**Product:** a folding cable management arm for a 2U rack server on slide rails.

**Who and why**
- Data centre technicians draw a running server out to service it. Its power and data cables must follow without snagging, then fold away behind it.

**Use**
- The server travels 710 mm before its rails lock.
- The arm carries 2 kg of cable, in a bundle of up to 1,000 mm² section.
- Cables are laid in with their plugs on. Anything that closes over them opens and shuts by hand, below 15 N.
- Cables bend no tighter than 25 mm radius.
- With 2 kg aboard and no support, the free end sags 10 mm at most.
- As the server is pushed home, the arm folds and comes to rest unaided.
- It fits and comes off from the rear aisle without tools, on the left or the right. Any release needs 30 N at most.
- Once fitted, each attachment holds a 100 N pull along the rail.

**Fits into**
- 19 inch rack, 2U: 88.9 mm high, 450 mm between posts. Nothing bolts to the posts.
- The rail maker's receivers: one in the moving inner rail and one in the fixed outer rail on the same side, and a spare in the opposite rail. Each takes a flat blade 37 mm high and 1.9 mm thick, 12 mm deep. A catch may hook behind its bridge, which is 1.2 to 1.5 mm sheet.

**Limits**
- Mass: 1.0 kg at most, complete.
- Server exhaust at up to 60 °C blows through the arm all year.
- Combustible parts: UL 94 V-0.

**Making**
- 100,000 a year.
- The maker is a sheet-metal stamper and plastics moulder. Its strip-fed tools take parts up to about 200 mm long; longer ones go from press to press. Assembly is bench work, without welding.

## Design

**What the cables ask for**

The travel and the posts pull against each other: the arm must reach 710 mm, yet fold into 450 mm. The second problem is weight. Folded, the arm hangs sideways off one rail, so 2 kg of cable twists whatever joins it to that rail.

**Two links that open into a V**

A plain hanging loop of cable would drop about half the travel, 355 mm, and the rack space is 88.9 mm high. Four short links would fold narrower, but a link with its cable holder is about 44 mm deep, so four layers stand some 175 mm behind the server and add hinges that sag. I choose two links.

Each link is 360 mm between pins. Opened 78 degrees each, their end pins move apart by 2 × (374 − 19.5) = 709 mm, and the slant of the end leaves adds the last 1 mm. Links of 320 mm would give about 630 mm. Across the rack, the folded arm takes 62.3 (elbow) + 360.5 (link) + 8.8 (slanted end leaf) + 9.4 (rail tab) = 441 mm, so there is little room for longer ones.

One shared pin at the elbow would make the cables turn round a knuckle 6 mm across. Two pins 52 mm apart leave room for a U-shaped cable guide between them. The links stop at 88 degrees outward, short of a straight line, so the arm always folds back the same way.

**Holding up the free end**

The cable weight acts at the baskets' mean distance of 155 mm from the end pin, and the arm's own 7 N at about 190 mm. Each end carries (20 × 155 + 7 × 190) / 2 = 2,200 N mm. At home the end leaf lies along the rail and the link across it, so this moment twists the leaf.

In 1.2 mm sheet, a leaf 43 mm high with 45 mm of free length would let the elbow's catch plate, 408 mm out, drop 20 mm. Stiffness rises with the cube of thickness, so 1.9 mm brings that to 5 mm, and a riveted 1.9 mm doubler cuts it further. Leaves and tabs are S355; the doubler is DC01.

Play counts too. The leaf knuckles have a 3.8 mm bore on a 3.65 mm pin, which leaves about 0.12 mm after plating. Over knuckles spanning 40 to 44 mm, that is 1.1 to 1.2 mm at the catch plate for each hinge, and there are two in series. These pins are therefore knurled under the head and spread at the tail, so that they sit fast in their lugs and only the knuckles turn.

At rest the elbow should not hang at all. A bracket in the opposite rail's receiver carries it: two shelves on the catch plate, 47 mm apart, slide over a channel 46 mm high. A pointed nose in front lifts a low elbow on, and a sprung stop behind holds it. Pressed aside, the stop lets the arm swing out to the rear.

**Links that let the air through**

The links are 1.21 mm S355 channels, 47 mm high. Sheet of 2 mm would add about 0.2 kg to the pair and break the mass limit. Sunk panels stiffen the web, and five windows clear of the cable holders pass the exhaust. The slots are symmetrical about mid-height, so one link shape, turned over, serves both sides.

**Baskets instead of a tray**

A full-length tray would cover the windows. Three lidded baskets on each link hold the bundle and leave them open. Inside, each is about 26 by 48 mm less its corners, roughly 1,200 mm². Two hooks enter keyhole slots, and a sprung pad clicks into a third slot. A finger frees the pad, so the baskets can be hung upright again when the arm changes sides. The lids snap over the front wall. Baskets and lids are to be V-0 PC-ABS, which suits air at 60 °C. Two bought hook-and-loop straps on each link, one near each end, hold the bundle beyond the baskets.

**A latch that a pull tightens**

Each blade carries a leaf spring of 0.46 mm hard 301 stainless strip with two teeth, 2.2 mm proud. Their backs lean 30 degrees over the receiver's bridge, so a pull draws them in. A button bends the leaf until the teeth drop below the blade's face. I estimate 25 N for that; at the neck it gives 25 × 10.2 / 0.282 mm³ = 900 MPa, which calls for hard strip. A raised guard round the button limits its stroke to 1.2 mm.

Torsion springs hold the tabs turned outward against stops, so they do not flop while being aimed at the rails.

**Made from strip, except the links**

- **Elbow, leaves, tabs, bracket, guide and catch plate:** progressive dies, then zinc plating. The dies ask for inside bend radii near the sheet thickness and holes clear of bends. The leaves' knuckles are sized on a mandrel after curling.
- **Doublers:** blanked, embossed in a press, then trimmed and pierced.
- **Links:** too long for the strip-fed tools. A notched blank is formed in a press, pierced, brushed and plated, and its knuckles are curled last and sized on a mandrel. That asks for low flanges and lugs cut free before forming.
- **Pins:** cold headed from soft C10C with hollow tails that roll over in place.
- **Latch and stop springs:** progressive dies in hard strip. The torsion springs are coiled.
- **Plastic parts:** injection moulded, with draft and even walls.
- **Bought:** rivets, and straps with buckles of steel wire.

**Building it from the elbow outward**

1. Rivet the catch plate to the elbow. Fit the guide and both links, drop in two pins and roll them over. Push on the bumpers.
2. Rivet each doubler to its leaf and pin the leaf to its link.
3. Stake the buttons to the latch springs and rivet these to the tabs. Pin the tabs to the leaves with the torsion springs between.
4. Hook in the baskets, pin on the lids and thread the straps.
5. Build the bracket with its latch, stop and nose.

**Check against the brief**

- **Travel 710 mm:** met; the rails lock first, and the hinges reach their stops at about 722 mm.
- **450 mm between posts:** met, 441 mm, and about 444 mm over the bracket.
- **88.9 mm height:** met with the lids shut, 72 mm from the bracket's stop to the strap loops, about 85 mm with the worst sag. Missed while a lid is open: it brings the arm to about 97 mm, so the technician needs free space above. Each lid must become two half-length flaps, hinged front and back, which rise to about 28 + 33 + 18 = 79 mm on the bracket. Hanging free with 10 mm of sag, the elbow reaches 37 mm down, which makes 37 + 33 + 18 = 88 mm; so close to the limit, that height must be measured. The flaps also fit only if the receivers' middle lies 37 to 38 mm above the bottom of the 2U space; the rail maker has still to give that height.
- **Bundle of 1,000 mm²:** met, about 1,200 mm² in each basket.
- **Laid in with plugs on:** met; baskets and straps open, and each cable passes sideways through the 14 mm gap between the elbow's roof and the catch plate. With the arm turned over for the other side, that gap faces down, which is awkward.
- **Opening and shutting below 15 N:** to be tested; I estimate 4 to 12 N for the lids as drawn, and the flaps, which need another catch, have to be tested afresh.
- **Bend radius 25 mm:** missed for cables drawn tight, since the guide's corners are R13 and the links' knuckles, which stand about 4 mm proud of it, are R3. Only cables laid slack in the 29 mm outside it keep 25 mm. The cables must bear on R25 all the way round the elbow, over the guide, the knuckles and the links' kinks alike, and the kinks must move from 9 to about 16 mm before the pins. That takes about 3 mm of the space; with the kinks left in place it would take 10 mm, and 19 × 48 mm is too little for the bundle. Whether the full bundle still passes has to be tried.
- **Sag of 10 mm:** missed at the worst tolerances. I estimate 9.8 mm at nominal sizes, but about 14 mm with the loosest knuckles and receivers. The knuckle bores are therefore sized after curling. The leaves and their lugs must also be made taller; whether the two together save the 4 mm has to be worked out, and the added height adds mass.
- **Comes to rest unaided:** to be tested, and the main risk. Springs and hinge friction may turn the leaves outward, so that the elbow passes about 20 mm short of the bracket unless the dressed cables hold the link ends. The technician then shuts it by hand. The rack tab's torsion spring must push its leaf toward the bracket, as the server tab's already does; its torque and stops have to be worked out, and the rack tab may be harder to aim.
- **No tools, either side:** met. The server tab comes out first and uncovers the rack tab's button. Changing sides means rehanging the baskets and rethreading the straps.
- **Release at 30 N:** to be tested, estimated 25 N for the latches and about 10 N for the bracket's stop.
- **Pull of 100 N:** to be tested; I estimate that the teeth hold 300 N.
- **Mass 1.0 kg:** met as drawn, 0.92 kg. Taller leaves, the strengthened leaves, blades and link ends, the flaps' second hinges and the R25 surfaces all draw on the 0.08 kg left, so the changed arm must be weighed.
- **60 °C exhaust:** met by the steel and by the PC-ABS, which softens above 80 °C and carries only 20 / 6 = 3.3 N in each basket; the straps and bumpers are to be tested.
- **V-0:** not yet shown for the PC-ABS parts, which thin to 0.8 mm at the buttons' staked heads; their grade must be rated V-0 at that thickness. The buckles are steel wire, since acetal would miss it; that costs 6 g. Not shown for the straps and the TPE bumpers: the straps, and the TPE for the bumpers, are bought only in grades proven V-0 at their thickness, and these have still to be found.

One more weakness: the arm must not be forced at the ends of its swing. I estimate that 14 to 22 N sideways on the elbow starts to bend the leaf, the blade or the link's end. A hand easily pushes harder, so this stays open: all three must be strengthened, and the push that they have to bear agreed with the buyer.

The model that follows doesn't have the flaps, the R25 surfaces with their moved kinks, the taller leaves and lugs, the strengthened leaves, blades and link ends, or the rack spring that pushes toward the bracket. It must not be released without them, nor before V-0 is shown for the PC-ABS, straps and bumpers, since the brief is not met.

design.py (build123d, millimetres) builds the pieces and their assembly, and ends with product, the parts list, where each made piece names the folder of its shop programs. Its other words: bodies: what moves as one, the first standing still; joins: how the copies of a body hold; joints: a tree, each at 0 in the pose drawn; stops: copies that meet at the end of a range; springs: their two ends; order: each copy with the way it comes from, and how far; show: about six seconds of the product at work; stands: false if it is held, hung or bolted down; mounted: what a wall, door or bench holds; beside: lies by the product; part_of: the larger machine; limbs: a latch, tab or flap that bends as part of its piece; carries: the load of its use; yearly: how many are made in a year; spec: the ratings, loads, sizes and flows of such a product; tools: tool points with their payload. Part 1 of 2:

FILE: design.py
"""Folding cable management arm for a 2U server."""
from math import asin, atan2, cos, degrees, hypot, radians, sin, tan

from build123d import *


# Sheet steel, hinges and rivets
T, BEND = 1.21, 1  # 18 gauge, inside radius
END_T, END_BEND = 1.9, 1.6  # 14 gauge for leaves, doublers and tabs, which the cables' weight twists
PLAY = 0.2
PIN_D, PIN_HOLE, BORE, CURL = 3, 3.1, 3.2, 295
END_PIN, END_HOLE, END_BORE = 3.65, 3.75, 3.8  # the leaves' hinges, whose play lets the elbow sag
KNUCKLE, LEAF_KNUCKLE = BORE / 2 + T, END_BORE / 2 + END_T
PIN_HEAD = (1, 1.1)  # rim, height
HOLLOW, ROLL, ROLL_H, END_PLAY = 0.7, 1.5, 0.5, 0.1  # semi-tubular ends: the bore and the rolled rim, as shares of the shank
RIVET_D, RIVET_HOLE = 2.5, 2.6
SOFT_GRIP, SOFT_HEAD = 4.2, (1.25, 0.9)  # semi-tubular rivets 3 x 6, through plastic

# Link: x from its end pin, y outward from the plane on which the arm folds, z from its middle
LINK, HEIGHT, WEB, FLANGE = 360, 47, 2.5, 4.5
ELBOW_Y, END_Y = 26, WEB + T + END_BORE / 2
SPLAY, CURVE_R, KINK_R = 34, 50, 3
KINK_X, EAR_X = 9, 5.3  # before the elbow pin; between them stand the ears that stop the link on the elbow
GUIDE_TONGUE, GUIDE_GAP = 12, 3.5  # the cable guide's knuckle lies between the link's two
SLANT = (ELBOW_Y + BORE / 2 - WEB - (CURVE_R + KINK_R) * (1 - cos(radians(SPLAY)))) / sin(radians(SPLAY))
CURVE_X = LINK - KINK_X - (CURVE_R + KINK_R) * sin(radians(SPLAY)) - SLANT * cos(radians(SPLAY))
SLANT_AT = Pos(CURVE_X, WEB + CURVE_R) * Rot(Z=SPLAY) * Pos(-CURVE_X, -WEB - CURVE_R)
FLANGE_END = CURVE_X + SLANT - 1.5
LUG_ROOT, LUG_R, TONGUE, TONGUE_R = 10, 4.2, 16, 2.5
LUG_TAPER, LUG_NECK = 20, 10.5  # the lug's back makes up the width that the bend's relief takes from its neck
LUG = [(0, 3, 0), (5.4, 3, 0.6), (7, 0.3, 0.6), (8.5, 0.3, 0.6), (8.5, WEB + T + BEND, 0.7), (LUG_ROOT, WEB + T + BEND, 0), (LUG_ROOT, 6, 0), (LUG_TAPER, 6, 0),
       (LUG_TAPER, WEB + FLANGE, 0), (LUG_ROOT + 0.5, LUG_NECK, 2), (9, 12.5, 1), (LEAF_KNUCKLE + 0.1, 12.5, 0.6), (LEAF_KNUCKLE + 0.1, 8.6, 1.2), (0, END_Y + LUG_R - 0.2, 0)]
BASKET_X = (61, 140, 264)
PANEL_H, PANEL_R, PANEL_DEEP = 34, 4.5, 1.4
PANELS = [(79, 122), (158, 246), (282, CURVE_X + 4.8)]  # from, to; the last runs round the curve
WINDOW_H, WINDOW_R = 16.5, 6.5
WINDOWS = [(100.5, 26), *[(202 + 24.5 * k, 20) for k in (-1, 0, 1)], (306, 26)]  # middle, length
STRAP_X, STRAP_Z, STRAP_SLOT = (28, CURVE_X + 16.5), 15, (18, 3)

# Elbow: x from its pins
ROOF_Z = HEIGHT / 2 + 0.3
BACK_X, BACK_W, CATCH_X, UPRIGHT_W, UPRIGHT_Z = -5, 28, 48, 32, 10
ROOF_Y, ROOF_X, ROOF_CORNER, FLOOR_X = 30.5, 34, 24, 43
PRONG_X, PRONG_W, PRONG_L = 16.5, 11, 7
ROOF_HOLES, ROOF_HOLE_D, FLOOR_HOLE_X, FLOOR_HOLE_D = [(11, -9), (11, 9)], 4.5, 37, 3.5
ROOF_WINDOWS = [[(0, -9), (10, 0), (0, 9)], [(29, -9), (19, 0), (29, 9)], *[[(1, 17 * s), (26, 17 * s), (19, 26 * s), (10, 26 * s)] for s in (-1, 1)]]
LINK_STOPS = (-1, 88)  # degrees outward: shut, the links square the elbow; open, they stay short of a straight line
STOP_REACH = (10.5, 7.5)  # from the pin, of the edges that the links' ears meet
GUIDE_X, GUIDE_R = 18, 12
CATCH_W, CATCH_H, WING, WING_ANGLE, HEM, HEM_R = 54, 45, 13, 45, 5, 0.65
SHELF_W, SHELF_L, RAMP_X, RAMP_W, RAMP_L, RAMP_ANGLE = 24, 13.5, 7, 6, 4.2, 25
CATCH_RIVETS = [(y, z) for y in (-10, 10) for z in (-13, 4)]
DIMPLES, DIMPLE_D, DIMPLE_H = [(y, z) for y in (-21, 21) for z in (-16, 16)], 2.5, 0.8
BUMPER_H = 4.6
BUMPER_GRIP, BARB = 0.3, (0.5, 3)  # interference on the prong; height and length of its barbs
BUMPER = [(-9, 0), (8.5, 0), (8.5, 9.5), (-3, 9.5), (-9, 3)]

# Leaf and doubler: from the link pin toward -x
LEAF, LEAF_H, SHOULDER, SHOULDER_END, LEAF_WINDOW = 56, 43, 5.5, 13, 7
DOUBLER_T, DOUBLER_X = END_T, (-40, -8.5)
LEAF_RIVETS = [(-35, 9), (-35, -9), (-13.5, -5.5)]
FORK_X, FORK_STEM, FORK_ARM, FORK_H = -25, (13.5, 8), ((9, 13), 4), 0.9

# Rail tab and latch: from the tab pin toward -x; the blade's last 12 go into the rail maker's own receiver
TAB, BLADE_H, BLADE_Y, TAB_FLANGE, TAB_FLANGE_X, TAB_LUG_R = 42, 37, 5.5, 5.5, (-30, 3), 4.3
TAB_H, BLADE_LEAD = BLADE_H + 2 * (END_BEND + END_T), (3, 1.2)
RACK, SERVER = 1, -1  # the side of its pin on which each blade lies
TAB_SWING = {RACK: 16, SERVER: 30}  # to either side of its leaf
BUTTON_X, BUTTON_D, BUTTON_H = -21, 10, 4.1  # pressed flush with its guard, it has freed the teeth
STUD_D, STUD_HEAD = 3, (4.6, 0.8)
GUARD = (15, 17, 3, 1)  # top length, width, corner, height
LATCH_RIVETS = [(-7, -10), (-7, 10)]
LATCH_T, LATCH_W, LATCH_ROOT, LATCH_BEND = 0.46, 8, (-10.8, -3.2, 28), 1.9
LEAF_SET = 1  # degrees by which the leaf springs are bent toward their seats
TOOTH_X, TOOTH_SPAN = (-39, -33), 19  # toe and hook; between the bends
TOOTH_LAND, TOOTH_H, TOOTH_HOOK = 0.7, 2.2, 30  # the back leans over the receiver's sheet of 1.2 to 1.5, so a pull draws the tooth in
WIRE, COIL_R, COILS, COIL_PITCH, LEG = 0.8, 2.5, 11, 1.1, 10
PRELOAD = 30  # degrees that the torsion spring is wound up at rest in the rack hinge

# Basket and lid: y outward from the link's web
BASKET_W, BASKET_D, BASKET_FLOOR, BASKET_LEAN, WALL, DRAFT = 22, 36, -20, 3, 2, 0.6
RIBS, RIB_W, RIB, BASKET_R, KNEE_Z = 4, 2.4, 3.4, 9, 19  # the front wall's ribs taper toward the notch
BACK_WALL, JOG_Z = 3.5, -8  # the back wall steps away from the web, round the catch
HINGE_Y, HINGE_Z, HINGE_R, NECK_W, BOSS = 4.7, 33, 3.2, 10.4, 0.8
HOOK_W, HOOK_Z, HOOK_L, HOOK_T, HOOK_ROOT, HOOK_SLIDE = 7, 14, 6, 1.5, 2, 9.5
HOOK_PLAY, HOOK_LEAD = 0.05, (1.5, 0.5)  # behind the web; length and depth of the lead-in at both ends
PAD, CATCH_T = (18, 6.2, 0.4, 0.8), 1.4  # length, height, rise at top and bottom; the spring arm that carries it
NOTCH_Z, NOTCH_DEEP, NOTCH_SLOPE = 27, 1.6, 15  # the lid's hook holds on a slope, so that a lift on the lip opens it
WALL_STOP = (2.4, 1.2, 2)  # gap, thickness and depth of the rib that stops the pressed front wall
LID_T, LID_DROP, LID_LIP, LID_WINDOW, LID_RIM, RECESS = 3, 11.5, 1, 11.5, 2.2, 1.2

# Elbow support bracket: x and y as on the tabs. The catch plate's shelves ride on its flanges; its blade and latch go into the opposite rail
BRACKET_H, BRACKET_D, BRACKET_X = 46, 14, (-5, 58)
NOSE_X, NOSE_Y, NOSE_WALL, NOSE_HOLE, FOOT = (-53, -10), -12.4, 2, 17, (-1, 9, 34)  # tip and shoulder; the foot: from, to, width
NOSE_RIVETS = [(4, -13), (4, 13)]
STOP_X, STOP_W, STOP_HOOK = (60, 86), 56, 25
STOP_EAR, STOP_RIB, STOP_LIP = (3.2, 14), (2, 10), (2, 6)  # thickness, height
STOP_RIVETS, STOP_BOSS = [(67, -5), (67, 5)], 8
SPRING_RIVETS, SPRING_T, SPRING_W, SPRING_X, STOP_PRESS = [(12.5, -4.5), (12.5, 4.5)], 0.61, 18, (5, 72), 16

# Strap and buckle
STRAP_W, STRAP_T, LOOP_R, LOOP_Z = 16, 1, 3.5, 38.5
BUCKLE_Y, BUCKLE_Z, BUCKLE_PITCH, BUCKLE_BAR, BUCKLE_W = 7, 28.5, 8, 2.4, 23.5

MID = ROOF_Z + T / 2 + BUMPER_H / 2
LINK_POSE, LEAF_POSE = {RACK: 6, SERVER: 27}, {RACK: 34, SERVER: 12}
HOME, HOME_SLANT, TRAVEL = 2.2, 9, 78  # the links and the rack leaf with the server in; the links where the rails lock, 710 further on
# Where the hinges meet their stops
LEAF_STOPS, LID_STOP = {RACK: (-155.9, 90.9), SERVER: (-115.8, 135.2)}, 110.2
LATCH_PRESS, WALL_PRESS = 6.4, 2.7


def rounded(corners):
    """A face from (x, y, radius) corners."""
    face = Face(Wire.make_polygon([c[:2] for c in corners]))
    if face.normal_at().Z < 0:
        return rounded(corners[::-1])
    for x, y, radius in corners:
        if radius:
            face = face.fillet_2d(radius, [face.vertices().sort_by_distance((x, y, 0))[0]])
    return face


def oblong(x, y, length, width, radius):
    return [(x + i * length / 2, y + j * width / 2, radius) for i, j in ((-1, -1), (1, -1), (1, 1), (-1, 1))]


def both_sides(half):
    return half + [(x, -y, radius) for x, y, radius in reversed(half) if y]


def strip(start, heading, steps, thickness=T):
    """Section of a bent strip along its middle: each step is a length or a bend (degrees to the left, inside radius)."""
    at, way = Vector(start), Vector(1, 0).rotate(Axis.Z, heading)
    with BuildSketch() as section:
        with BuildLine():
            for step in steps:
                run = JernArc(at, way, step[1] + thickness / 2, step[0]) if isinstance(step, tuple) else Line(at, at + way * step)
                at, way = run @ 1, run % 1
        trace(line_width=thickness)
    return section.sketch


def channel(y, height, depth, t=T, bend=BEND):
    """Channel section in (y, z) with its back at y; a negative depth turns the flanges toward -y."""
    side, leg = depth / abs(depth), abs(depth) - bend - t
    corner = (-90 * side, bend)
    return strip((y + depth, (t - height) / 2), 90 + 90 * side, [leg, corner, height - 2 * (bend + t), corner, leg], t)


def emboss(plane, foot, height):
    """A raised form with walls at 45 degrees."""
    with BuildPart() as form:
        with BuildSketch(plane):
            add(foot)
        extrude(amount=height, taper=45)
    return form.part


def curved(straight):
    """Takes a straight length of link round the curve at the elbow end."""
    cut = Plane.YZ.offset(CURVE_X)
    near, far = straight.split(cut, Keep.BOTTOM), straight.split(cut, Keep.TOP)
    with BuildPart() as bent:
        add([near, far.moved(SLANT_AT)])
        revolve(far.faces().filter_by(Plane.YZ).group_by(Axis.X)[0], Axis((CURVE_X, WEB + CURVE_R, 0), (0, 0, 1)), SPLAY)
    return bent.part


def panels(y, grow=0):
    return [emboss(Plane.XZ.offset(-y), rounded(oblong((a + b) / 2, 0, b - a + 2 * grow, PANEL_H + 2 * grow, PANEL_R + grow)), PANEL_DEEP) for a, b in PANELS]


def link_holes():
    """Windows, basket slots and strap slots, as corners in (x, z)."""
    holes = [oblong(x, 0, length, WINDOW_H, WINDOW_R) for x, length in WINDOWS]
    for x in BASKET_X:
        holes.append(oblong(x, 0, PAD[0] + 2 * PLAY, PAD[1] + 2 * PLAY, 0.3))
        end, step, mouth = x + HOOK_W / 2 + PLAY, x - HOOK_W / 2 - PLAY, x - HOOK_SLIDE - HOOK_W / 2 - 2 * PLAY
        top, neck, foot = HOOK_Z + PLAY, HOOK_Z - HOOK_ROOT - PLAY, HOOK_Z - HOOK_L - 2 * PLAY
        keyhole = [(mouth, foot), (step, foot), (step, neck), (end, neck), (end, top), (mouth, top)]
        holes += [[(u, side * z, 0.4) for u, z in keyhole] for side in (-1, 1)]
    length, width = STRAP_SLOT
    slanted = (SLANT_AT * Pos(STRAP_X[1], WEB + T / 2)).position.X
    for z in (-STRAP_Z, STRAP_Z):
        holes += [oblong(STRAP_X[0], z, length, width, 1), oblong(slanted, z, length * cos(radians(SPLAY)) + 0.5, width, 1)]
    return holes


def knuckle(bore, closed):
    """Steps of a curl round a pin, or of the square bend that it is rolled from."""
    return [(-CURL, bore / 2)] if closed else [(-90, bore / 2), radians(CURL - 90) * (bore + T) / 2]


def elbow_end(reach):
    """Half the outline of the link's end, as corners in (x from the pin, z): relief, ear and one knuckle."""
    neck, window = HEIGHT / 2 - BEND - T, GUIDE_TONGUE / 2 + PLAY
    return [(-2 * KINK_X, neck, 0), (-KINK_X, neck, 0.6), (-KINK_X, ROOF_Z + T, 0.6), (-EAR_X, ROOF_Z + T, 0.3), (-EAR_X, HEIGHT / 2, 0.3),
            (reach, HEIGHT / 2, 0), (reach, window, 0), (-GUIDE_GAP, window, 1)]


def lug():
    """The flange's end, whose noses stop the leaf."""
    return rounded(LUG) + Face(Wire.make_circle(LUG_R)).translate((0, END_Y))


def formed_link(closed=True):
    with BuildPart() as straight:
        with BuildSketch(Plane.YZ.offset(LUG_ROOT)):
            add(channel(WEB, HEIGHT, FLANGE))
        extrude(amount=FLANGE_END - LUG_ROOT)
        add(panels(WEB, T * tan(radians(22.5))))
        add(panels(WEB + T), mode=Mode.SUBTRACT)
    with BuildPart() as link:
        with BuildSketch():
            kink = (SLANT_AT * Pos(FLANGE_END, WEB + T / 2)).position
            add(strip(kink, SPLAY, [CURVE_X + SLANT - FLANGE_END, (-SPLAY, KINK_R), KINK_X, *knuckle(BORE, closed)]))
        extrude(amount=HEIGHT, both=True)
        with BuildSketch(Plane.XZ), Locations((LINK, 0)):
            add(rounded(both_sides(elbow_end(KINK_X))))
        extrude(amount=-2 * ELBOW_Y, mode=Mode.INTERSECT)
        add(curved(straight.part))
        with BuildSketch(Plane.XY.offset((HEIGHT - T) / 2), Plane.XY.offset((T - HEIGHT) / 2)):
            add(lug())
        extrude(amount=T / 2, both=True)
        with BuildSketch():  # the middle knuckle, between the leaf's two
            add(strip((LUG_ROOT, WEB + T / 2), 180, [LUG_ROOT, *knuckle(END_BORE, closed)]))
        extrude(amount=TONGUE / 2, both=True)
        fillet([link.edges().sort_by_distance((LUG_ROOT, WEB + T / 2, side * TONGUE / 2))[0] for side in (-1, 1)], TONGUE_R)
    return link.part


def make_link(closed=True):
    with BuildPart() as link:
        add(formed_link(closed))
        with BuildSketch(Plane.XZ):
            add([rounded(hole) for hole in link_holes()])
        extrude(amount=-2 * ELBOW_Y, mode=Mode.SUBTRACT)
        with Locations((0, END_Y)):
            Cylinder(END_HOLE / 2, 2 * HEIGHT, mode=Mode.SUBTRACT)
    return link.part


def ear_corner(angle, along, face, radius):
    """A corner of the elbow that lies on a face of the link's ear, with the link opened so far."""
    at = Vector(-along, face).rotate(Axis.Z, -angle)
    return at.X, ELBOW_Y + at.Y, radius


def make_elbow():
    near, far, tip = PRONG_X - PRONG_W / 2, PRONG_X + PRONG_W / 2, ROOF_Y + PRONG_L
    barb, foot = BARB[0], tip - BARB[1]
    (shut, wide), (rear, side), eye = LINK_STOPS, STOP_REACH, ROOF_Y - ELBOW_Y
    stops = [ear_corner(shut, rear, BORE / 2, 1), ear_corner(shut, eye, BORE / 2, 0.4), (-eye, ROOF_Y, 2.5), ear_corner(wide, eye, KNUCKLE, 0.4), ear_corner(wide, side, KNUCKLE, 0.6), (PRONG_X + BUMPER[0][0] - PLAY, ROOF_Y, 1)]
    edge = [(BACK_X, BACK_W / 2, 0), (BACK_X + 1, BACK_W / 2, 0.7), (BACK_X + 1, BACK_W / 2 + 1.6, 0.7), (-rear, BACK_W / 2 + 1.6, 2), *stops,
            (near, ROOF_Y, 0), (near, foot, 0), (near - barb, foot, 0.2), (near, tip, 0.6), (far, tip, 0.6), (far + barb, foot, 0.2), (far, foot, 0), (far, ROOF_Y, 0), (ROOF_CORNER, ROOF_Y, 1)]
    with BuildPart() as elbow:
        for z, end in ((ROOF_Z, (ROOF_X, UPRIGHT_W / 2, 2)), (-ROOF_Z - T, (FLOOR_X, UPRIGHT_W / 2, 0))):
            with BuildSketch(Plane.XY.offset(z)):
                add(rounded(both_sides([*edge, end])))
                with Locations((0, -ELBOW_Y), (0, ELBOW_Y)):
                    Circle(PIN_HOLE / 2, mode=Mode.SUBTRACT)
            extrude(amount=T)
        with BuildSketch(Plane.XZ):  # back wall
            add(strip((BACK_X, ROOF_Z + T / 2), 180, [(90, BEND), 2 * (ROOF_Z - BEND), (90, BEND)]))
        extrude(amount=BACK_W / 2, both=True)
        with BuildSketch(Plane.XZ):  # the floor runs on to the upright
            add(strip((FLOOR_X, -ROOF_Z - T / 2), 0, [CATCH_X - T - BEND - FLOOR_X, (90, BEND), UPRIGHT_Z + ROOF_Z - BEND]))
        extrude(amount=UPRIGHT_W / 2, both=True)
        fillet(elbow.edges().filter_by(Axis.X).group_by(Axis.X)[-1].group_by(Axis.Z)[-1], 3)
        with BuildSketch(Plane.XY.offset(ROOF_Z)):
            add([rounded([(x, y, 0.9) for x, y in window]) for window in ROOF_WINDOWS])
            with Locations(*ROOF_HOLES):
                Circle(ROOF_HOLE_D / 2)
        extrude(amount=T, mode=Mode.SUBTRACT)
        with Locations((FLOOR_HOLE_X, 0, -ROOF_Z)):
            Hole(FLOOR_HOLE_D / 2, T)
        with Locations(Plane.YZ.offset(CATCH_X)), Locations(*CATCH_RIVETS):
            Hole(RIVET_HOLE / 2, T)
    return elbow.part


def make_cable_guide():
    crest, leg = ELBOW_Y - KNUCKLE - GUIDE_R, GUIDE_X - T - GUIDE_R
    with BuildPart() as guide:
        for end, height in (([leg - GUIDE_GAP], HEIGHT), ([leg, (-CURL, BORE / 2)], GUIDE_TONGUE)):  # the wall, then its curled tongues
            with BuildSketch():
                add(strip((GUIDE_X - T / 2, 0), 90, [crest, (90, GUIDE_R), *end]))
                mirror(about=Plane.XZ)
            extrude(amount=height / 2, both=True)
    return guide.part


def make_catch_plate():
    shelf_z, root = (CATCH_H + T) / 2 + BEND, T + BEND
    with BuildPart() as catch:
        with BuildSketch(Plane.XZ):
            add(strip((T / 2, CATCH_H / 2), 90, [(-90, BEND)]))
        extrude(amount=SHELF_W / 2, both=True)
        with BuildSketch(Plane.XY.offset(shelf_z)):
            add(rounded(both_sides([(root, SHELF_W / 2, 0), (RAMP_X + RAMP_W / 2, SHELF_W / 2, 0), (SHELF_L + T, 0, 6)])))
        extrude(amount=T / 2, both=True)
        with BuildSketch(Plane.YZ.offset(RAMP_X)):  # lead-ins for the support bracket
            add(strip((0, shelf_z), 0, [SHELF_W / 2 + 1, (RAMP_ANGLE, BEND), RAMP_L]))
            mirror(about=Plane.YZ)
        extrude(amount=RAMP_W / 2, both=True)
        mirror(about=Plane.XY)
        with BuildSketch():
            add(strip((T / 2, 0), 90, [CATCH_W / 2, (WING_ANGLE, BEND), WING, (180, HEM_R), HEM]))
            mirror(about=Plane.XZ)
        extrude(amount=CATCH_H / 2, both=True)
        for y, z in DIMPLES:
            for x, mode in ((0, Mode.ADD), (T, Mode.SUBTRACT)):
                add(emboss(Plane((x, y, z), z_dir=(-1, 0, 0)), Face(Wire.make_circle(DIMPLE_D / 2 + DIMPLE_H)), DIMPLE_H), mode=mode)
        with Locations(Plane.YZ.offset(T)), Locations(*CATCH_RIVETS):
            Hole(RIVET_HOLE / 2, T)
    return catch.part


def make_bumper():
    with BuildPart() as bumper:
        with BuildSketch():
            Polygon(*BUMPER, align=None)
        extrude(amount=BUMPER_H / 2, both=True)
        draft([f for f in bumper.faces() if abs(f.normal_at().Y) < 0.01], Plane.XZ, -1.5)
        fillet(bumper.edges().filter_by(lambda e: e.center().Y > 0.1), 1)
        Box(PRONG_W - BUMPER_GRIP, 2 * (PRONG_L + PLAY), T - BUMPER_GRIP, mode=Mode.SUBTRACT)
    return bumper.part

def make_leaf():
    link_end, tab_end = HEIGHT / 2 - T - PLAY, TAB_H / 2 - END_T - PLAY
    outline = both_sides([(-LEAF_WINDOW, TONGUE / 2 + PLAY, 2), (5, TONGUE / 2 + PLAY, 0), (5, link_end, 0), (-SHOULDER, link_end, 0.5), (-SHOULDER, HEIGHT / 2, 0.5),
                          (-SHOULDER_END, HEIGHT / 2, 1), (-SHOULDER_END - 2, LEAF_H / 2, 1), (SHOULDER - LEAF, LEAF_H / 2, 0.5), (SHOULDER - LEAF, tab_end, 0.5),
                          (-LEAF - 5, tab_end, 0), (-LEAF - 5, TONGUE / 2, 0), (LEAF_WINDOW - LEAF, TONGUE / 2, 2)])
    with BuildPart() as leaf:
        with BuildSketch():
            for heading, turn in ((0, -CURL), (180, CURL)):
                add(strip((-LEAF / 2, LEAF_KNUCKLE - END_T / 2), heading, [LEAF / 2, (turn, END_BORE / 2)], END_T))
        extrude(amount=HEIGHT, both=True)
        with BuildSketch(Plane.XZ):
            add(rounded(outline))
            with Locations(*LEAF_RIVETS):
                Circle(RIVET_HOLE / 2, mode=Mode.SUBTRACT)
        extrude(amount=2 * LEAF_KNUCKLE, both=True, mode=Mode.INTERSECT)
    return leaf.part


def fork():
    """The doubler's emboss, a stem and two arms: its outside and its hollow."""
    (stem, stem_w), ((reach, spread), arm_w) = FORK_STEM, FORK_ARM
    runs = [(FORK_X - stem + stem_w / 2, 0, stem_w), (FORK_X + reach, spread, arm_w), (FORK_X + reach, -spread, arm_w)]
    return [[emboss(Plane.XY.offset(z), SlotCenterPoint(((FORK_X + x) / 2, y / 2), (x, y), width + 2 * z * tan(radians(22.5))), FORK_H) for x, y, width in runs] for z in (DOUBLER_T, 0)]

def make_doubler():
    raised, hollow = fork()
    with BuildPart() as doubler:
        with BuildSketch():
            add(rounded(oblong(sum(DOUBLER_X) / 2, 0, DOUBLER_X[1] - DOUBLER_X[0], LEAF_H, 1.5)))
            with Locations(*LEAF_RIVETS):
                Circle(RIVET_HOLE / 2, mode=Mode.SUBTRACT)
        extrude(amount=DOUBLER_T)
        add(raised)
        add(hollow, mode=Mode.SUBTRACT)
    return doubler.part


def leaf_faces(side):
    """How far the leaf's inner and outer faces lie outward of the tab pin."""
    return sorted((side * END_BORE / 2, side * LEAF_KNUCKLE))


def blade_back(side):
    return side * (BLADE_Y + END_T / 2) + END_T / 2


def with_latch_seat(blade, back):
    """Adds the button's guard, the teeth's slots and the rivet holes to a blade whose back lies at y = back."""
    length, width, corner, height = GUARD
    guard = rounded(oblong(BUTTON_X, 0, length + 2 * height, width + 2 * height, corner + height))
    toe, heel, bend = TOOTH_X[0] - PLAY, TOOTH_X[1] + 3 * PLAY, LATCH_BEND + LATCH_T
    with BuildPart() as seat:
        add(blade)
        add(emboss(Plane.XZ.offset(END_T - back), guard, height))
        add(emboss(Plane.XZ.offset(-back), guard, height), mode=Mode.SUBTRACT)
        with BuildSketch(Plane.XZ.offset(-back)):
            add([rounded(oblong((toe + heel) / 2, z * (TOOTH_SPAN + bend) / 2, heel - toe, bend + 2, 1)) for z in (-1, 1)])
            with Locations((BUTTON_X, 0)):
                Circle(BUTTON_D / 2 + 0.5)
            with Locations(*LATCH_RIVETS):
                Circle(RIVET_HOLE / 2)
        extrude(amount=END_T + height, mode=Mode.SUBTRACT)
    return seat.part


def blade_tip():
    """Its corners taper; across the thickness, the receiver's flared lips lead it in."""
    return [(-TAB, BLADE_H / 2 - BLADE_LEAD[1], 1), (BLADE_LEAD[0] - TAB, BLADE_H / 2, 2)]


def make_tab(side):
    """Both tabs are pressed from -y. The tail stops the tab outward, the lug's nose inward."""
    inner, outer = leaf_faces(side)
    out, back, (front, rear) = radians(TAB_SWING[side]), BLADE_Y + END_T, TAB_FLANGE_X
    tail = (BLADE_Y * cos(out) - outer) / sin(out)
    with BuildPart() as tab:
        with BuildSketch(Plane.YZ):
            add(channel(back, TAB_H, -16, END_T, END_BEND))
        extrude(amount=TAB, both=True)
        with BuildSketch():
            add(rounded([(front, back, 0), (front, back - TAB_FLANGE, 1), (front / 2, back - TAB_FLANGE, 5), (-1.5, 0.3 - TAB_LUG_R, 0), (rear, 0, 0), (rear, back, 0)]))
            Circle(TAB_LUG_R)
            add(rounded([(0, 0, 0), (-1, inner - 2, 0), (7.5, inner - 3, 1), (7.5, inner, 0.6), (0, inner, 0)]).rotate(Axis.Z, -TAB_SWING[side]))
        extrude(amount=TAB_H, both=True, mode=Mode.INTERSECT)
        with BuildSketch(Plane.XZ.offset(-BLADE_Y)):
            add(rounded(both_sides([*blade_tip(), (tail, BLADE_H / 2, 0.6), (tail, TONGUE / 2, 0.6)])))
        extrude(amount=-END_T)
        with BuildSketch(Plane.XZ):
            add(rounded(oblong(TAB / 2 - rear, 0, TAB, TONGUE, 2)))
        extrude(amount=-back, mode=Mode.SUBTRACT)
        Cylinder(END_HOLE / 2, 2 * TAB_H, mode=Mode.SUBTRACT)
    return with_latch_seat(tab.part if side == RACK else tab.part.mirror(Plane.XZ), blade_back(side))


def make_rack_tab():
    return make_tab(RACK)


def make_server_tab():
    return make_tab(SERVER)


def make_latch_spring():
    (neck, heel, width), (toe, hook), tip = LATCH_ROOT, TOOTH_X, -END_T - TOOTH_H
    back = hook - TOOTH_H * tan(radians(TOOTH_HOOK))
    with BuildPart() as latch:
        with BuildSketch(Plane.YZ.offset(toe)):  # two teeth stand on edge in the blade's slots
            add(channel(LATCH_T, TOOTH_SPAN + 2 * (LATCH_BEND + LATCH_T), tip - LATCH_T, LATCH_T, LATCH_BEND))
        extrude(amount=hook - toe)
        with BuildSketch():  # they ramp toward the blade's tip and are hooked behind
            Polygon((toe, LATCH_T), (toe, -END_T), (hook - TOOTH_LAND, tip), (hook, tip), (back, -END_T), (back, LATCH_T), align=None)
        extrude(amount=TOOTH_SPAN, both=True, mode=Mode.INTERSECT)
        with BuildSketch(Plane.XZ):
            add(rounded(both_sides([(heel, width / 2, 2), (neck, width / 2, 2), (neck, LATCH_W / 2, 2), (BUTTON_X, LATCH_W / 2, 4), (back + 2, TOOTH_SPAN / 2, 2), (toe, TOOTH_SPAN / 2, 0)])))
            with Locations(*LATCH_RIVETS):
                Circle(RIVET_HOLE / 2, mode=Mode.SUBTRACT)
            with Locations((BUTTON_X, 0)):
                Circle(STUD_D / 2 + 0.05, mode=Mode.SUBTRACT)
        extrude(amount=-LATCH_T)
    return latch.part


def make_button(staked=True):
    head_d, head_h = STUD_HEAD
    with BuildPart() as button:
        with BuildSketch():
            Circle(BUTTON_D / 2)
        extrude(amount=BUTTON_H, taper=2)
        fillet(button.edges().sort_by(Axis.Z)[-1], 0.6)
        with BuildSketch():
            Circle(STUD_D / 2)
        extrude(amount=-LATCH_T - head_h * (1 if staked else (head_d / STUD_D) ** 2))
        if staked:
            with BuildSketch(Plane.XY.offset(-LATCH_T)):
                Circle(head_d / 2)
            extrude(amount=-head_h)
    return button.part


def spring_path(side):
    """The leg on the leaf (its heading), the angle that the coils wind, and the tips of both legs."""
    inner, reach = leaf_faces(side)[0], COIL_R + WIRE / 2
    seat = BLADE_Y - (LATCH_T if side == SERVER else 0)
    on_leaf = degrees(atan2(inner, LEAF_WINDOW) - asin(reach / hypot(inner, LEAF_WINDOW)))
    on_tab = degrees(atan2(reach, LEG) - asin(seat / hypot(reach, LEG))) - TAB_SWING[side]
    wound = 360 * COILS + on_tab - on_leaf
    z = COIL_PITCH * wound / 720
    ends = [Vector(LEG, COIL_R, -z).rotate(Axis.Z, on_leaf), Vector(-LEG, COIL_R, z).rotate(Axis.Z, on_tab)]
    return on_leaf, wound, ends


def make_spring(side):
    on_leaf, wound, (first, last) = spring_path(side)
    coil = Edge.make_helix(COIL_PITCH, last.Z - first.Z, COIL_R, (0, 0, first.Z)).rotate(Axis.Z, on_leaf + 90)
    with BuildPart() as spring:
        with BuildSketch(Plane(coil @ 0, z_dir=coil % 0)):
            Circle(WIRE / 2)
        sweep(path=coil, is_frenet=True)
        for end in spring.faces().filter_by(GeomType.PLANE):
            extrude(end, LEG, dir=(end.normal_at().X, end.normal_at().Y, 0))
    return spring.part


def make_rack_spring():
    return make_spring(RACK)


def make_server_spring():
    return make_spring(SERVER)


def pin_profile(d, grip, lug=0, rolled=True, head=PIN_HEAD):
    """Corners (r, z, radius) of a semi-tubular pin about the middle of its grip; before it is rolled over, its tube has the same volume."""
    top, r, bore, (rim, height) = grip / 2, d / 2, HOLLOW * d / 2, head
    seat = -top - END_PLAY
    end = seat - ROLL_H * (1 if rolled else 0.94 * (ROLL**2 - HOLLOW**2) / (1 - HOLLOW**2))
    tail = [(r, seat, 0), (r * ROLL, seat, 0), (r * ROLL, end, 0.4), (bore, end, 0.4)] if rolled else [(r, end, 0.1), (bore, end, 0)]
    shank, floor = [(r, top, 0)], seat + (lug or 0.3)
    if lug and rolled:  # a straight knurl fills the upper lug's hole, and the setting punch spreads the tube in the lower one
        shank = [(END_HOLE / 2, top, 0), (END_HOLE / 2, top - lug, 0), (r, top - lug - PLAY, 0), (r, lug - top + PLAY, 0), (END_HOLE / 2, lug - top, 0)]
        tail[0] = (END_HOLE / 2, seat, 0)
    return [(0, top + height, 0), (r + rim, top + height, 0.8), (r + rim, top, 0), *shank, *tail, (bore, floor, 0), (0, floor + 0.4, 0)]


def make_pin(d, grip, lug=0, rolled=True, head=PIN_HEAD):
    with BuildPart() as pin:
        with BuildSketch(Plane.XZ):
            add(rounded(pin_profile(d, grip, lug, rolled, head)))
        revolve(axis=Axis.Z)
    return pin.part


PINS = {"Elbow pin": (PIN_D, 2 * (ROOF_Z + T), 0), "Link pin": (END_PIN, HEIGHT, T), "Tab pin": (END_PIN, TAB_H, END_T), "Lid pin": (PIN_D, BASKET_W + 2 * BOSS, 0)}  # diameter, grip, lugs in which it sits fast
RIVETS = {"Catch rivet": 2 * T, "Leaf rivet": END_T + DOUBLER_T, "Latch rivet": END_T + LATCH_T, "Spring rivet": END_T + SPRING_T}


def make_rivet(grip):
    with BuildPart() as rivet:
        with BuildSketch(Plane.XZ):
            with BuildLine():
                r, head, rise = RIVET_D / 2, 0.875 * RIVET_D, 0.6 * RIVET_D
                Polyline((head, 0), (r, 0), (r, -grip), (head, -grip))
                TangentArc((0, rise), (head, 0), tangent=(1, 0))
                TangentArc((0, -grip - rise), (head, -grip), tangent=(1, 0))
                Line((0, rise), (0, -grip - rise))
            make_face()
        revolve(axis=Axis.Z)
    return rivet.part


def drafted(profile, width):
    """A (y, z) profile drawn out along x, with draft both ways from the parting at x = 0."""
    with BuildPart() as body:
        with BuildSketch():
            add(profile)
        extrude(amount=width / 2)
        draft(body.faces().sort_by(Axis.Z)[1:-1], Plane.XY, DRAFT)
        mirror(about=Plane.XY)
    return Plane.YZ * body.part


def basket_skin():
    """Line of the grooves' bottoms, from under the back wall to the notch."""
    floor, notch = BASKET_FLOOR + RIB, BASKET_D - NOTCH_DEEP - PLAY
    return [(-1, floor), (BASKET_D - BASKET_LEAN - RIB, floor), (notch, KNEE_Z), (notch, NOTCH_Z - 2)]


def make_basket():
    _, (foot, floor), (notch, _), _ = basket_skin()
    top, shoulder, ledge = HINGE_Z + HINGE_R - LID_T - PLAY, HINGE_Z - HINGE_R - 0.4, NOTCH_Z - (NOTCH_DEEP + PLAY) * tan(radians(NOTCH_SLOPE))
    back, face, behind = HINGE_Y - WALL / 2, HINGE_Y + WALL / 2, -T - HOOK_PLAY
    middle, root = face - BACK_WALL, HOOK_Z - HOOK_ROOT
    outside = [(back, shoulder, 0), (back, HOOK_Z + 1, 1), (0, HOOK_Z + 1, 0.5), (0, root, 0), (middle, root, 0.6), (middle, JOG_Z + middle, 1), (0, JOG_Z, 1), (0, BASKET_FLOOR, 4),
               (BASKET_D - BASKET_LEAN, BASKET_FLOOR, BASKET_R), (BASKET_D, KNEE_Z - 2, BASKET_R), (BASKET_D, KNEE_Z + 1, 0), (notch, NOTCH_Z - 3, 1),
               (notch, ledge, 0.2), (BASKET_D, NOTCH_Z, 0), (BASKET_D, NOTCH_Z + 1.4, 0), (notch - 0.1, top, 0)]
    inside = [(notch - WALL, top, 0.6), (notch - WALL, KNEE_Z, BASKET_R), (foot - WALL + 0.3, floor + WALL, BASKET_R - RIB - WALL), (BACK_WALL, floor + WALL, 2),
              (BACK_WALL, JOG_Z - 1.3, 1), (face, JOG_Z + middle - 1.3, 3), (face, shoulder, 0)]
    hook = [(1, HOOK_Z, 0), (behind - HOOK_T, HOOK_Z, 0.8), (behind - HOOK_T, HOOK_Z - HOOK_L, 0.5), (behind, HOOK_Z - HOOK_L, 0.5), (behind, root, 0.2), (1, root, 0)]
    (length, height, upper, lower), (lead, deep), pitch = PAD, HOOK_LEAD, (BASKET_W - RIB_W) / (RIBS - 1)
    catch = [(0, root + 1, 0), (0, height / 2, 0), (-upper, height / 2, 0), (-lower, -height / 2, 0.3), (CATCH_T, -height / 2, 0.3), (CATCH_T, root + 0.1, 0.5), (middle, root + 0.1, 0), (middle, root + 1, 0)]
    with BuildPart() as basket:
        add([drafted(rounded([(y, side * z, radius) for y, z, radius in hook]), HOOK_W) for side in (-1, 1)])  # hooks behind the web
        with BuildSketch():
            Polygon((HOOK_W / 2 - lead, behind), (HOOK_W / 2, behind - deep), (HOOK_W / 2, behind), align=None)
            mirror(about=Plane.YZ)
        extrude(amount=root, both=True, mode=Mode.SUBTRACT)
        add(drafted(rounded(outside + inside), BASKET_W))
        add(drafted(rounded(catch), length))  # the web presses it flush until it springs into the middle slot; a finger frees it from behind
        add(drafted(rounded(oblong(HINGE_Y, shoulder, WALL - 0.2, 3, 0)), NECK_W))
        add(drafted(Face(Wire.make_circle(HINGE_R - PLAY)).translate((HINGE_Y, HINGE_Z)), NECK_W))
        with Locations(Plane.YZ), Locations((HINGE_Y, HINGE_Z)):
            Cylinder(BORE / 2, BASKET_W, mode=Mode.SUBTRACT)
        with BuildLine(Plane.YZ) as run:  # grooves between the ribs
            FilletPolyline(*basket_skin(), radius=BASKET_R - RIB)
        with BuildSketch(Plane.XZ.offset(1)):
            with Locations((0, floor - RIB - 1)), GridLocations(pitch, 0, RIBS - 1, 1):
                Trapezoid(pitch - RIB_W + 0.2, RIB + 1, 86, align=(Align.CENTER, Align.MIN))
        sweep(path=run.line, mode=Mode.SUBTRACT)
    return basket.part


def lid_window():
    with BuildPart() as window:
        with BuildSketch(Plane.XY.offset(-HINGE_R - 0.5)):
            RectangleRounded(NECK_W + 2 * PLAY, 2 * LID_WINDOW, 2)
        extrude(amount=4 * HINGE_R, taper=-1)
    return window.part


def make_lid():
    """About its pin. The square heel meets the basket's shoulder when the lid is open."""
    top, under = HINGE_R, HINGE_R - LID_T
    skirt, ledge = BASKET_D - HINGE_Y + PLAY, NOTCH_Z - HINGE_Z - 0.1
    front, hook, barb = skirt + LID_T, skirt - PLAY - NOTCH_DEEP, ledge - (NOTCH_DEEP + PLAY) * tan(radians(NOTCH_SLOPE))
    gap, thick, deep = WALL_STOP
    rib, lip = hook - PLAY - WALL - gap, LID_RIM - LID_DROP
    profile = [(-top, top, 0.5), (front, top, 4), (front, lip + LID_LIP, 0), (front + LID_LIP, lip, 0), (front + LID_LIP, -LID_DROP, 1), (skirt + 0.8, -LID_DROP, 0), (hook, barb - 0.6, 0), (hook, barb, 0),
               (skirt, ledge, 0.2), (skirt, under, 1.2), (rib, under, 0.4), (rib, under - deep, 0.4), (rib - thick, under - deep, 0.4), (rib - thick, under, 0.4), (top + 2, under, 3), (top / 2, -top, 3), (-top, -top, 3)]
    with BuildPart() as lid:
        add(drafted(rounded(profile), BASKET_W))
        with BuildSketch(Plane.YZ):  # bosses under the pin's ends
            Circle(HINGE_R - PLAY)
        extrude(amount=BASKET_W / 2 + BOSS, both=True, taper=1.5)
        add(lid_window(), mode=Mode.SUBTRACT)
        with BuildSketch(Plane.YZ):  # the sunk panel runs over the top and down the skirt
            start, end = LID_WINDOW + LID_RIM, front + 2 * LID_LIP
            add(rounded([(start - 0.3, top + 1, 0), (start, top - RECESS, 0.4), (front - RECESS - 0.2, top - RECESS, 4), (front - RECESS, lip, 0.4), (end, lip, 0), (end, top + 1, 0)]))
        extrude(amount=BASKET_W / 2 - LID_RIM, both=True, mode=Mode.SUBTRACT)
        with BuildSketch(Plane.YZ):
            Circle(PIN_HOLE / 2 - 0.05)
        extrude(amount=BASKET_W, both=True, taper=-DRAFT, mode=Mode.SUBTRACT)
    return lid.part


def make_bracket():
    (front, rear), web, mouth = BRACKET_X, BRACKET_H / 2 - END_BEND - END_T, TAB_FLANGE_X[0]
    with BuildPart() as bracket:
        with BuildSketch(Plane.YZ.offset(front)):
            add(channel(0, BRACKET_H, -BRACKET_D, END_T, END_BEND))
        extrude(amount=rear - front)
        fillet(bracket.edges().filter_by(Axis.Z).group_by(Axis.Y)[0], 2)
        with BuildSketch(Plane.XZ):  # the shoulders stop the blade in its receiver
            add(rounded(both_sides([*blade_tip(), (mouth, BLADE_H / 2, 0.4), (mouth, web + 1, 0.6), (mouth + 6, web + 1, 1), (mouth + 10, web, 1), (front, web, 0)])))
        extrude(amount=END_T)
        with Locations(Plane.XZ):
            with Locations(*SPRING_RIVETS):
                Hole(RIVET_HOLE / 2, END_T)
            with Locations(*NOSE_RIVETS):
                Hole(PIN_HOLE / 2, END_T)
    return with_latch_seat(bracket.part, 0)


def nose_outline():
    (tip, shoulder), inside = NOSE_X, BRACKET_H / 2 - END_T - 2 * PLAY
    return rounded(both_sides([(tip, 0, 4), (shoulder, BRACKET_H / 2 + PLAY, 3), (BRACKET_X[0] - 1, inside, 0), (FOOT[0], inside, 0)]))


def make_nose():
    """z out of the bracket's web. Its flanks lift the sagging elbow onto the flanges."""
    (heel, end, width), rim, outline = FOOT, SOFT_GRIP, nose_outline()
    with BuildPart() as nose:
        with BuildSketch(Plane.XY.offset(rim)):
            add(outline)
        extrude(amount=-NOSE_Y - rim, taper=1)
        with BuildSketch(Plane.XY.offset(rim)):
            add(outline)
            offset(amount=-NOSE_WALL)
        extrude(amount=-NOSE_Y - rim - NOSE_WALL, taper=1, mode=Mode.SUBTRACT)
        fillet(nose.edges().group_by(Axis.Z)[-2], 0.6)
        with BuildSketch(Plane.XY.offset(rim)):
            add(rounded(oblong((heel - NOSE_WALL + end) / 2, 0, end - heel + NOSE_WALL, width, 2)))
            with Locations(*NOSE_RIVETS):
                Circle(PIN_HOLE / 2, mode=Mode.SUBTRACT)
        extrude(amount=END_T - rim)
        with Locations((BUTTON_X, 0, -NOSE_Y)):  # a finger reaches the button through the nose
            Hole(NOSE_HOLE / 2, NOSE_WALL)
    return nose.part


def stop_ear():
    """Corners in (x, z) of an ear: hooked in front, a ramp behind."""
    (front, rear), height = STOP_X, STOP_EAR[1]
    tip = front - height * tan(radians(STOP_HOOK))
    return [(front, 0, 0), (tip, height, 0), (tip + 3, height, 2), (rear - 1, WALL, 0), (rear - 1, 0, 0)]


def make_stop():
    """z out of its spring. Two ears catch the shelves; pressed by its lip, it lets the arm swing out to the rear."""
    (front, rear), (ear_t, ear_h), (rib_t, rib_h), (lip_t, lip_h) = STOP_X, STOP_EAR, STOP_RIB, STOP_LIP
    flank, knee, point = BRACKET_H / 2 - END_T, front + 8, rear - 5
    with BuildPart() as stop:
        with BuildSketch(), Locations((front, (STOP_W - ear_t) / 2), (front, (ear_t - STOP_W) / 2)):
            Rectangle(rear, ear_t)
        extrude(amount=ear_h, taper=1)
        with BuildSketch(Plane.XZ):
            add(rounded(stop_ear()))
        extrude(amount=STOP_W, both=True, mode=Mode.INTERSECT)
        with BuildSketch():
            add(rounded([(front, -STOP_W / 2, 0), (rear, -STOP_W / 2, 1), (rear, STOP_W / 2, 1), (front, STOP_W / 2, 0)]))
        extrude(amount=WALL)
        with BuildSketch():  # the arrow guides the elbow back in
            half = [(knee - 1, flank - rib_t, 1), (front + 1, flank - rib_t, 0.5), (front + 1, flank, 0.5), (knee, flank, 3)]
            add(rounded([(point - 1.2 * rib_t, 0, 1), *both_sides([*half, (point, 0, 3)])]))
        extrude(amount=rib_h, taper=1)
        with BuildSketch():
            add(rounded(oblong(rear - lip_t / 2, 0, lip_t, 2 * flank, 0.6)))
        extrude(amount=lip_h, taper=1)
        with Locations(*STOP_RIVETS):
            Cylinder(STOP_BOSS / 2, SOFT_GRIP - SPRING_T, align=(Align.CENTER, Align.CENTER, Align.MIN))
            Hole(PIN_HOLE / 2, SOFT_GRIP)
        top = stop.faces().filter_by(Plane.XY).filter_by_position(Axis.Z, WALL, WALL).sort_by(SortBy.AREA)[-1]
        fillet([edge for wire in top.inner_wires() for edge in wire.edges()], 0.4)
    return stop.part


def make_stop_spring():
    with BuildPart() as spring:
        with BuildSketch():
            add(rounded(oblong(sum(SPRING_X) / 2, 0, SPRING_X[1] - SPRING_X[0], SPRING_W, 2)))
            with Locations(*SPRING_RIVETS):
                Circle(RIVET_HOLE / 2, mode=Mode.SUBTRACT)
            with Locations(*STOP_RIVETS):
                Circle(PIN_HOLE / 2, mode=Mode.SUBTRACT)
        extrude(amount=-SPRING_T)
    return spring.part


def strap_path():
    """Start and steps of the strap: round the lower bar, behind the web, round the cables, round the upper bar and back onto itself."""
    t, lap, wrap = STRAP_T, STRAP_T + 0.05, BUCKLE_BAR / 2 + 0.05
    tight, bar, behind = 1.5 * t, wrap + t / 2, -T - t / 2 - 0.05
    close = (2 * bar - lap - (bar + tight) * (1 - cos(radians(30)))) / sin(radians(30))
    eye = (bar + tight) * sin(radians(30)) + close * cos(radians(30))
    low, high = BUCKLE_Z - BUCKLE_PITCH / 2, BUCKLE_Z + BUCKLE_PITCH / 2
    rear, front, belly = BUCKLE_Y - bar, BUCKLE_Y + bar + 2 * LOOP_R + t, 2 * LOOP_R
    steps = [2.5, (-30, t), close, (210, wrap), low - STRAP_Z - tight, (-90, t), rear - behind - 2 * tight, (90, t), 2 * (STRAP_Z - tight), (90, t), front - behind - tight - belly - t / 2,
             (90, belly), LOOP_Z + STRAP_Z - belly - t / 2, (180, LOOP_R), LOOP_Z - high, (-210, wrap), close, (30, t), LOOP_Z - high - eye, (-180, LOOP_R + lap), 28]
    return (rear + lap, low - eye - 2.5), steps


def make_strap():
    start, steps = strap_path()
    with BuildPart() as strap:
        with BuildSketch(Plane.YZ):
            add(strip(start, 90, steps, STRAP_T))
        extrude(amount=STRAP_W / 2, both=True)
    return strap.part

def make_buckle():
    with BuildPart() as buckle:
        with BuildLine() as ring:
            add(rounded(oblong(0, 0, BUCKLE_W - BUCKLE_BAR, BUCKLE_PITCH, 2)).outer_wire())
        with BuildSketch(Plane.YZ), Locations((BUCKLE_PITCH / 2, 0)):
            Circle(BUCKLE_BAR / 2)
        sweep()
    return buckle.part


def upright(side):
    """Turns what sits on the server link, which is the rack link turned over, the right way up again."""
    return Rot(Y=90 - 90 * side)


SIDES = (RACK, SERVER)
ELBOW_AT = Pos(Z=MID)
FLIP = {RACK: Rot(), SERVER: Rot(X=180)}
LINK_AT = {s: ELBOW_AT * FLIP[s] * Pos(0, ELBOW_Y) * Rot(Z=-LINK_POSE[s]) * Pos(-LINK, -ELBOW_Y) for s in SIDES}
LEAF_AT = {s: LINK_AT[s] * Pos(0, END_Y) * Rot(Z=-LEAF_POSE[s]) * FLIP[s] for s in SIDES}
SPRING_AT = {s: LEAF_AT[s] * Pos(-LEAF, 0) * FLIP[s] for s in SIDES}
TAB_AT = {s: LEAF_AT[s] * Pos(-LEAF, 0) * Rot(Z=-s * TAB_SWING[s]) for s in SIDES}
BRACKET_AT = Pos(120, 70, SPRING_T + 0.6 * RIVET_D) * Rot(Z=-90) * Rot(X=-90)
LATCH_AT = {s: TAB_AT[s] * Pos(0, blade_back(s)) for s in SIDES}
BLADES = [*LATCH_AT.values(), BRACKET_AT]
BASKET_AT = [LINK_AT[s] * Pos(x, WEB + T) * upright(s) for s in SIDES for x in BASKET_X]
LID_AT = [at * Pos(0, HINGE_Y, HINGE_Z) for at in BASKET_AT]

STRAP_AT = [LINK_AT[s] * run * Pos(x, WEB + T) * upright(s) for s in SIDES for run, x in zip((Pos(), SLANT_AT), STRAP_X)]
FACING = Rot(X=90)  # z toward -y

if __name__ == "__main__":
    link, leaf, doubler, latch, button, bumper = make_link(), make_leaf(), make_doubler(), make_latch_spring(), make_button(), make_bumper()
    basket, lid, strap, buckle = make_basket(), make_lid(), make_strap(), make_buckle()
    pin = {name: make_pin(*size) for name, size in PINS.items()}
    catch_rivet, leaf_rivet, latch_rivet, spring_rivet = map(make_rivet, RIVETS.values())
    soft_rivet = make_pin(PIN_D, SOFT_GRIP, head=SOFT_HEAD)
    assembly = Compound(children=[
        ELBOW_AT * make_elbow(),  # Elbow-1
        ELBOW_AT * make_cable_guide(),  # Cable guide-1
        ELBOW_AT * Pos(CATCH_X, 0) * make_catch_plate(),  # Catch plate-1
        *[ELBOW_AT * Pos(CATCH_X + T, y, z) * Rot(Y=90) * catch_rivet for y, z in CATCH_RIVETS],  # Catch rivet
        *[ELBOW_AT * FLIP[s] * Pos(PRONG_X, ROOF_Y, z * (ROOF_Z + T / 2)) * bumper for s in SIDES for z in (-1, 1)],  # Bumper
        *[ELBOW_AT * Pos(0, s * ELBOW_Y) * pin["Elbow pin"] for s in SIDES],  # Elbow pin
        *[LINK_AT[s] * link for s in SIDES],  # Link
        *[LEAF_AT[s] * pin["Link pin"] for s in SIDES],  # Link pin
        *[LEAF_AT[s] * leaf for s in SIDES],  # Leaf
        *[LEAF_AT[s] * Pos(0, END_BORE / 2) * FACING * doubler for s in SIDES],  # Doubler
        *[LEAF_AT[s] * Pos(x, END_BORE / 2 - DOUBLER_T, z) * FACING * leaf_rivet for s in SIDES for x, z in LEAF_RIVETS],  # Leaf rivet
        TAB_AT[RACK] * make_rack_tab(),  # Rack tab-1
        TAB_AT[SERVER] * make_server_tab(),  # Server tab-1
        *[TAB_AT[s] * pin["Tab pin"] for s in SIDES],  # Tab pin
        SPRING_AT[RACK] * make_rack_spring(),  # Rack spring-1
        SPRING_AT[SERVER] * make_server_spring(),  # Server spring-1
        *[at * latch for at in BLADES],  # Latch spring
        *[at * Pos(BUTTON_X, 0) * FACING * button for at in BLADES],  # Button
        *[at * Pos(x, -END_T, z) * FACING * latch_rivet for at in BLADES for x, z in LATCH_RIVETS],  # Latch rivet
        *[at * basket for at in BASKET_AT],  # Basket
        *[at * lid for at in LID_AT],  # Lid
        *[at * Rot(Y=90) * pin["Lid pin"] for at in LID_AT],  # Lid pin
        *[at * strap for at in STRAP_AT],  # Strap
        *[at * Pos(0, BUCKLE_Y, BUCKLE_Z) * FACING * buckle for at in STRAP_AT],  # Buckle
        BRACKET_AT * make_bracket(),  # Bracket-1
        BRACKET_AT * FACING * make_nose(),  # Nose-1
        *[BRACKET_AT * FACING * Pos(x, y, SOFT_GRIP / 2) * soft_rivet for x, y in NOSE_RIVETS],  # Soft rivet
        BRACKET_AT * FACING * make_stop_spring(),  # Stop spring-1
        *[BRACKET_AT * FACING * Pos(x, y, END_T) * spring_rivet for x, y in SPRING_RIVETS],  # Spring rivet
        BRACKET_AT * FACING * make_stop(),  # Stop-1
        *[BRACKET_AT * FACING * Pos(x, y, SOFT_GRIP / 2 - SPRING_T) * soft_rivet for x, y in STOP_RIVETS],  # Soft rivet
    ])


def spot(at, x=0, y=0, z=0):
    return list((at * Pos(x, y, z)).position)


def way(at, x=0, y=0, z=0):
    return list(Vector(spot(at, x, y, z)) - at.position)


def copies(name, count, group=0):
    return [f"{name}-{count * group + k + 1}" for k in range(count)]


def hinge(name, on, moves, at, axis, stops, pose=0, **more):
    return {"name": name, "type": "hinge", "on": on, "moves": moves, "at": spot(at), "axis": axis, "range": [stop - pose for stop in stops], **more}


def put(names, at, *direction, travel=30):
    return {"put": names, "from": way(at, *direction), "travel": travel}


def latched(blade, k):
    """The steps that rivet a latch to its blade."""
    return [{"put": [blade]}, put([f"@latch {k + 1}"], BLADES[k], 0, 1), put(copies("Latch rivet", 2, k), BLADES[k], 0, -1)]


UP, DOWN = [0, 0, 1], [0, 0, -1]
PLATED, BLUE = "zinc steel", "#2b8fdc plastic"
SPRINGS = ("Latch spring", "Stop spring", "Rack spring", "Server spring")
MADE = {
    **{name: ("steel DC01", PLATED) for name in ("Cable guide", "Catch plate", "Doubler")},
    **{name: ("structural steel S355", PLATED) for name in ("Link", "Elbow", "Leaf", "Rack tab", "Server tab", "Bracket")},
    **{name: ("cold-heading steel C10C", PLATED) for name in PINS},
    **{name: ("stainless spring steel 301", "stainless steel") for name in SPRINGS},
    **{name: ("PC-ABS V0", BLUE) for name in ("Lid", "Button", "Stop")},
    "Basket": ("PC-ABS V0", "black plastic"), "Nose": ("PC-ABS V0", "#b4babd plastic"), "Bumper": ("TPE", "black rubber"),
}
pieces = {name: {"folder": name.lower().replace(" ", "_"), "material": material, "finish": finish} for name, (material, finish) in MADE.items()}
pieces |= {name: {"bought": f"RIVET {RIVET_D}x{grip:.2f}"} for name, grip in RIVETS.items()}
pieces["Soft rivet"] = {"bought": "steel rivet 3 x 6 with a hollow tail, as rolled over", "material": "zinc steel", "finish": PLATED, "grams": 0.37}
CINCH = f"V-0 hook-and-loop cinch strap {STRAP_W} x 200 with steel wire buckle"
pieces["Strap"] = {"bought": CINCH, "material": "fabric", "finish": "black fabric", "grams": 2}
pieces["Buckle"] = {"bought": CINCH, "material": "zinc steel", "finish": PLATED, "grams": 1.9}
for name in (*PINS, "Soft rivet", "Button", "Link"):
    pieces[name]["set"] = True
for name in SPRINGS:
    pieces[name]["flexible"] = True

bodies = {"rack tab": [], "elbow": ["Elbow-1", "Cable guide-1", "Catch plate-1", *copies("Catch rivet", 4), *copies("Bumper", 4), *copies("Elbow pin", 2)]}
joins = [[bumper, "Elbow-1", "press"] for bumper in copies("Bumper", 4)] + [[pin, "Elbow-1", "stake"] for pin in copies("Elbow pin", 2)]
joints = [
    hinge("rack swivel", "rack tab", "rack leaf", TAB_AT[RACK], DOWN, (0, 2 * TAB_SWING[RACK])),
    hinge("rack hinge", "rack leaf", "rack link", LEAF_AT[RACK], UP, LEAF_STOPS[RACK], LEAF_POSE[RACK]),
    hinge("rack fold", "rack link", "elbow", ELBOW_AT * Pos(0, ELBOW_Y), UP, LINK_STOPS, LINK_POSE[RACK]),
    hinge("server fold", "elbow", "server link", ELBOW_AT * Pos(0, -ELBOW_Y), UP, LINK_STOPS, LINK_POSE[SERVER]),
    hinge("server hinge", "server link", "server leaf", LEAF_AT[SERVER], UP, LEAF_STOPS[SERVER], LEAF_POSE[SERVER]),
    hinge("server swivel", "server leaf", "server tab", TAB_AT[SERVER], DOWN, (0, 2 * TAB_SWING[SERVER])),
]
ranges = {joint["name"]: joint["range"] for joint in joints}
stops, springs, limbs, order = [], [], [], []
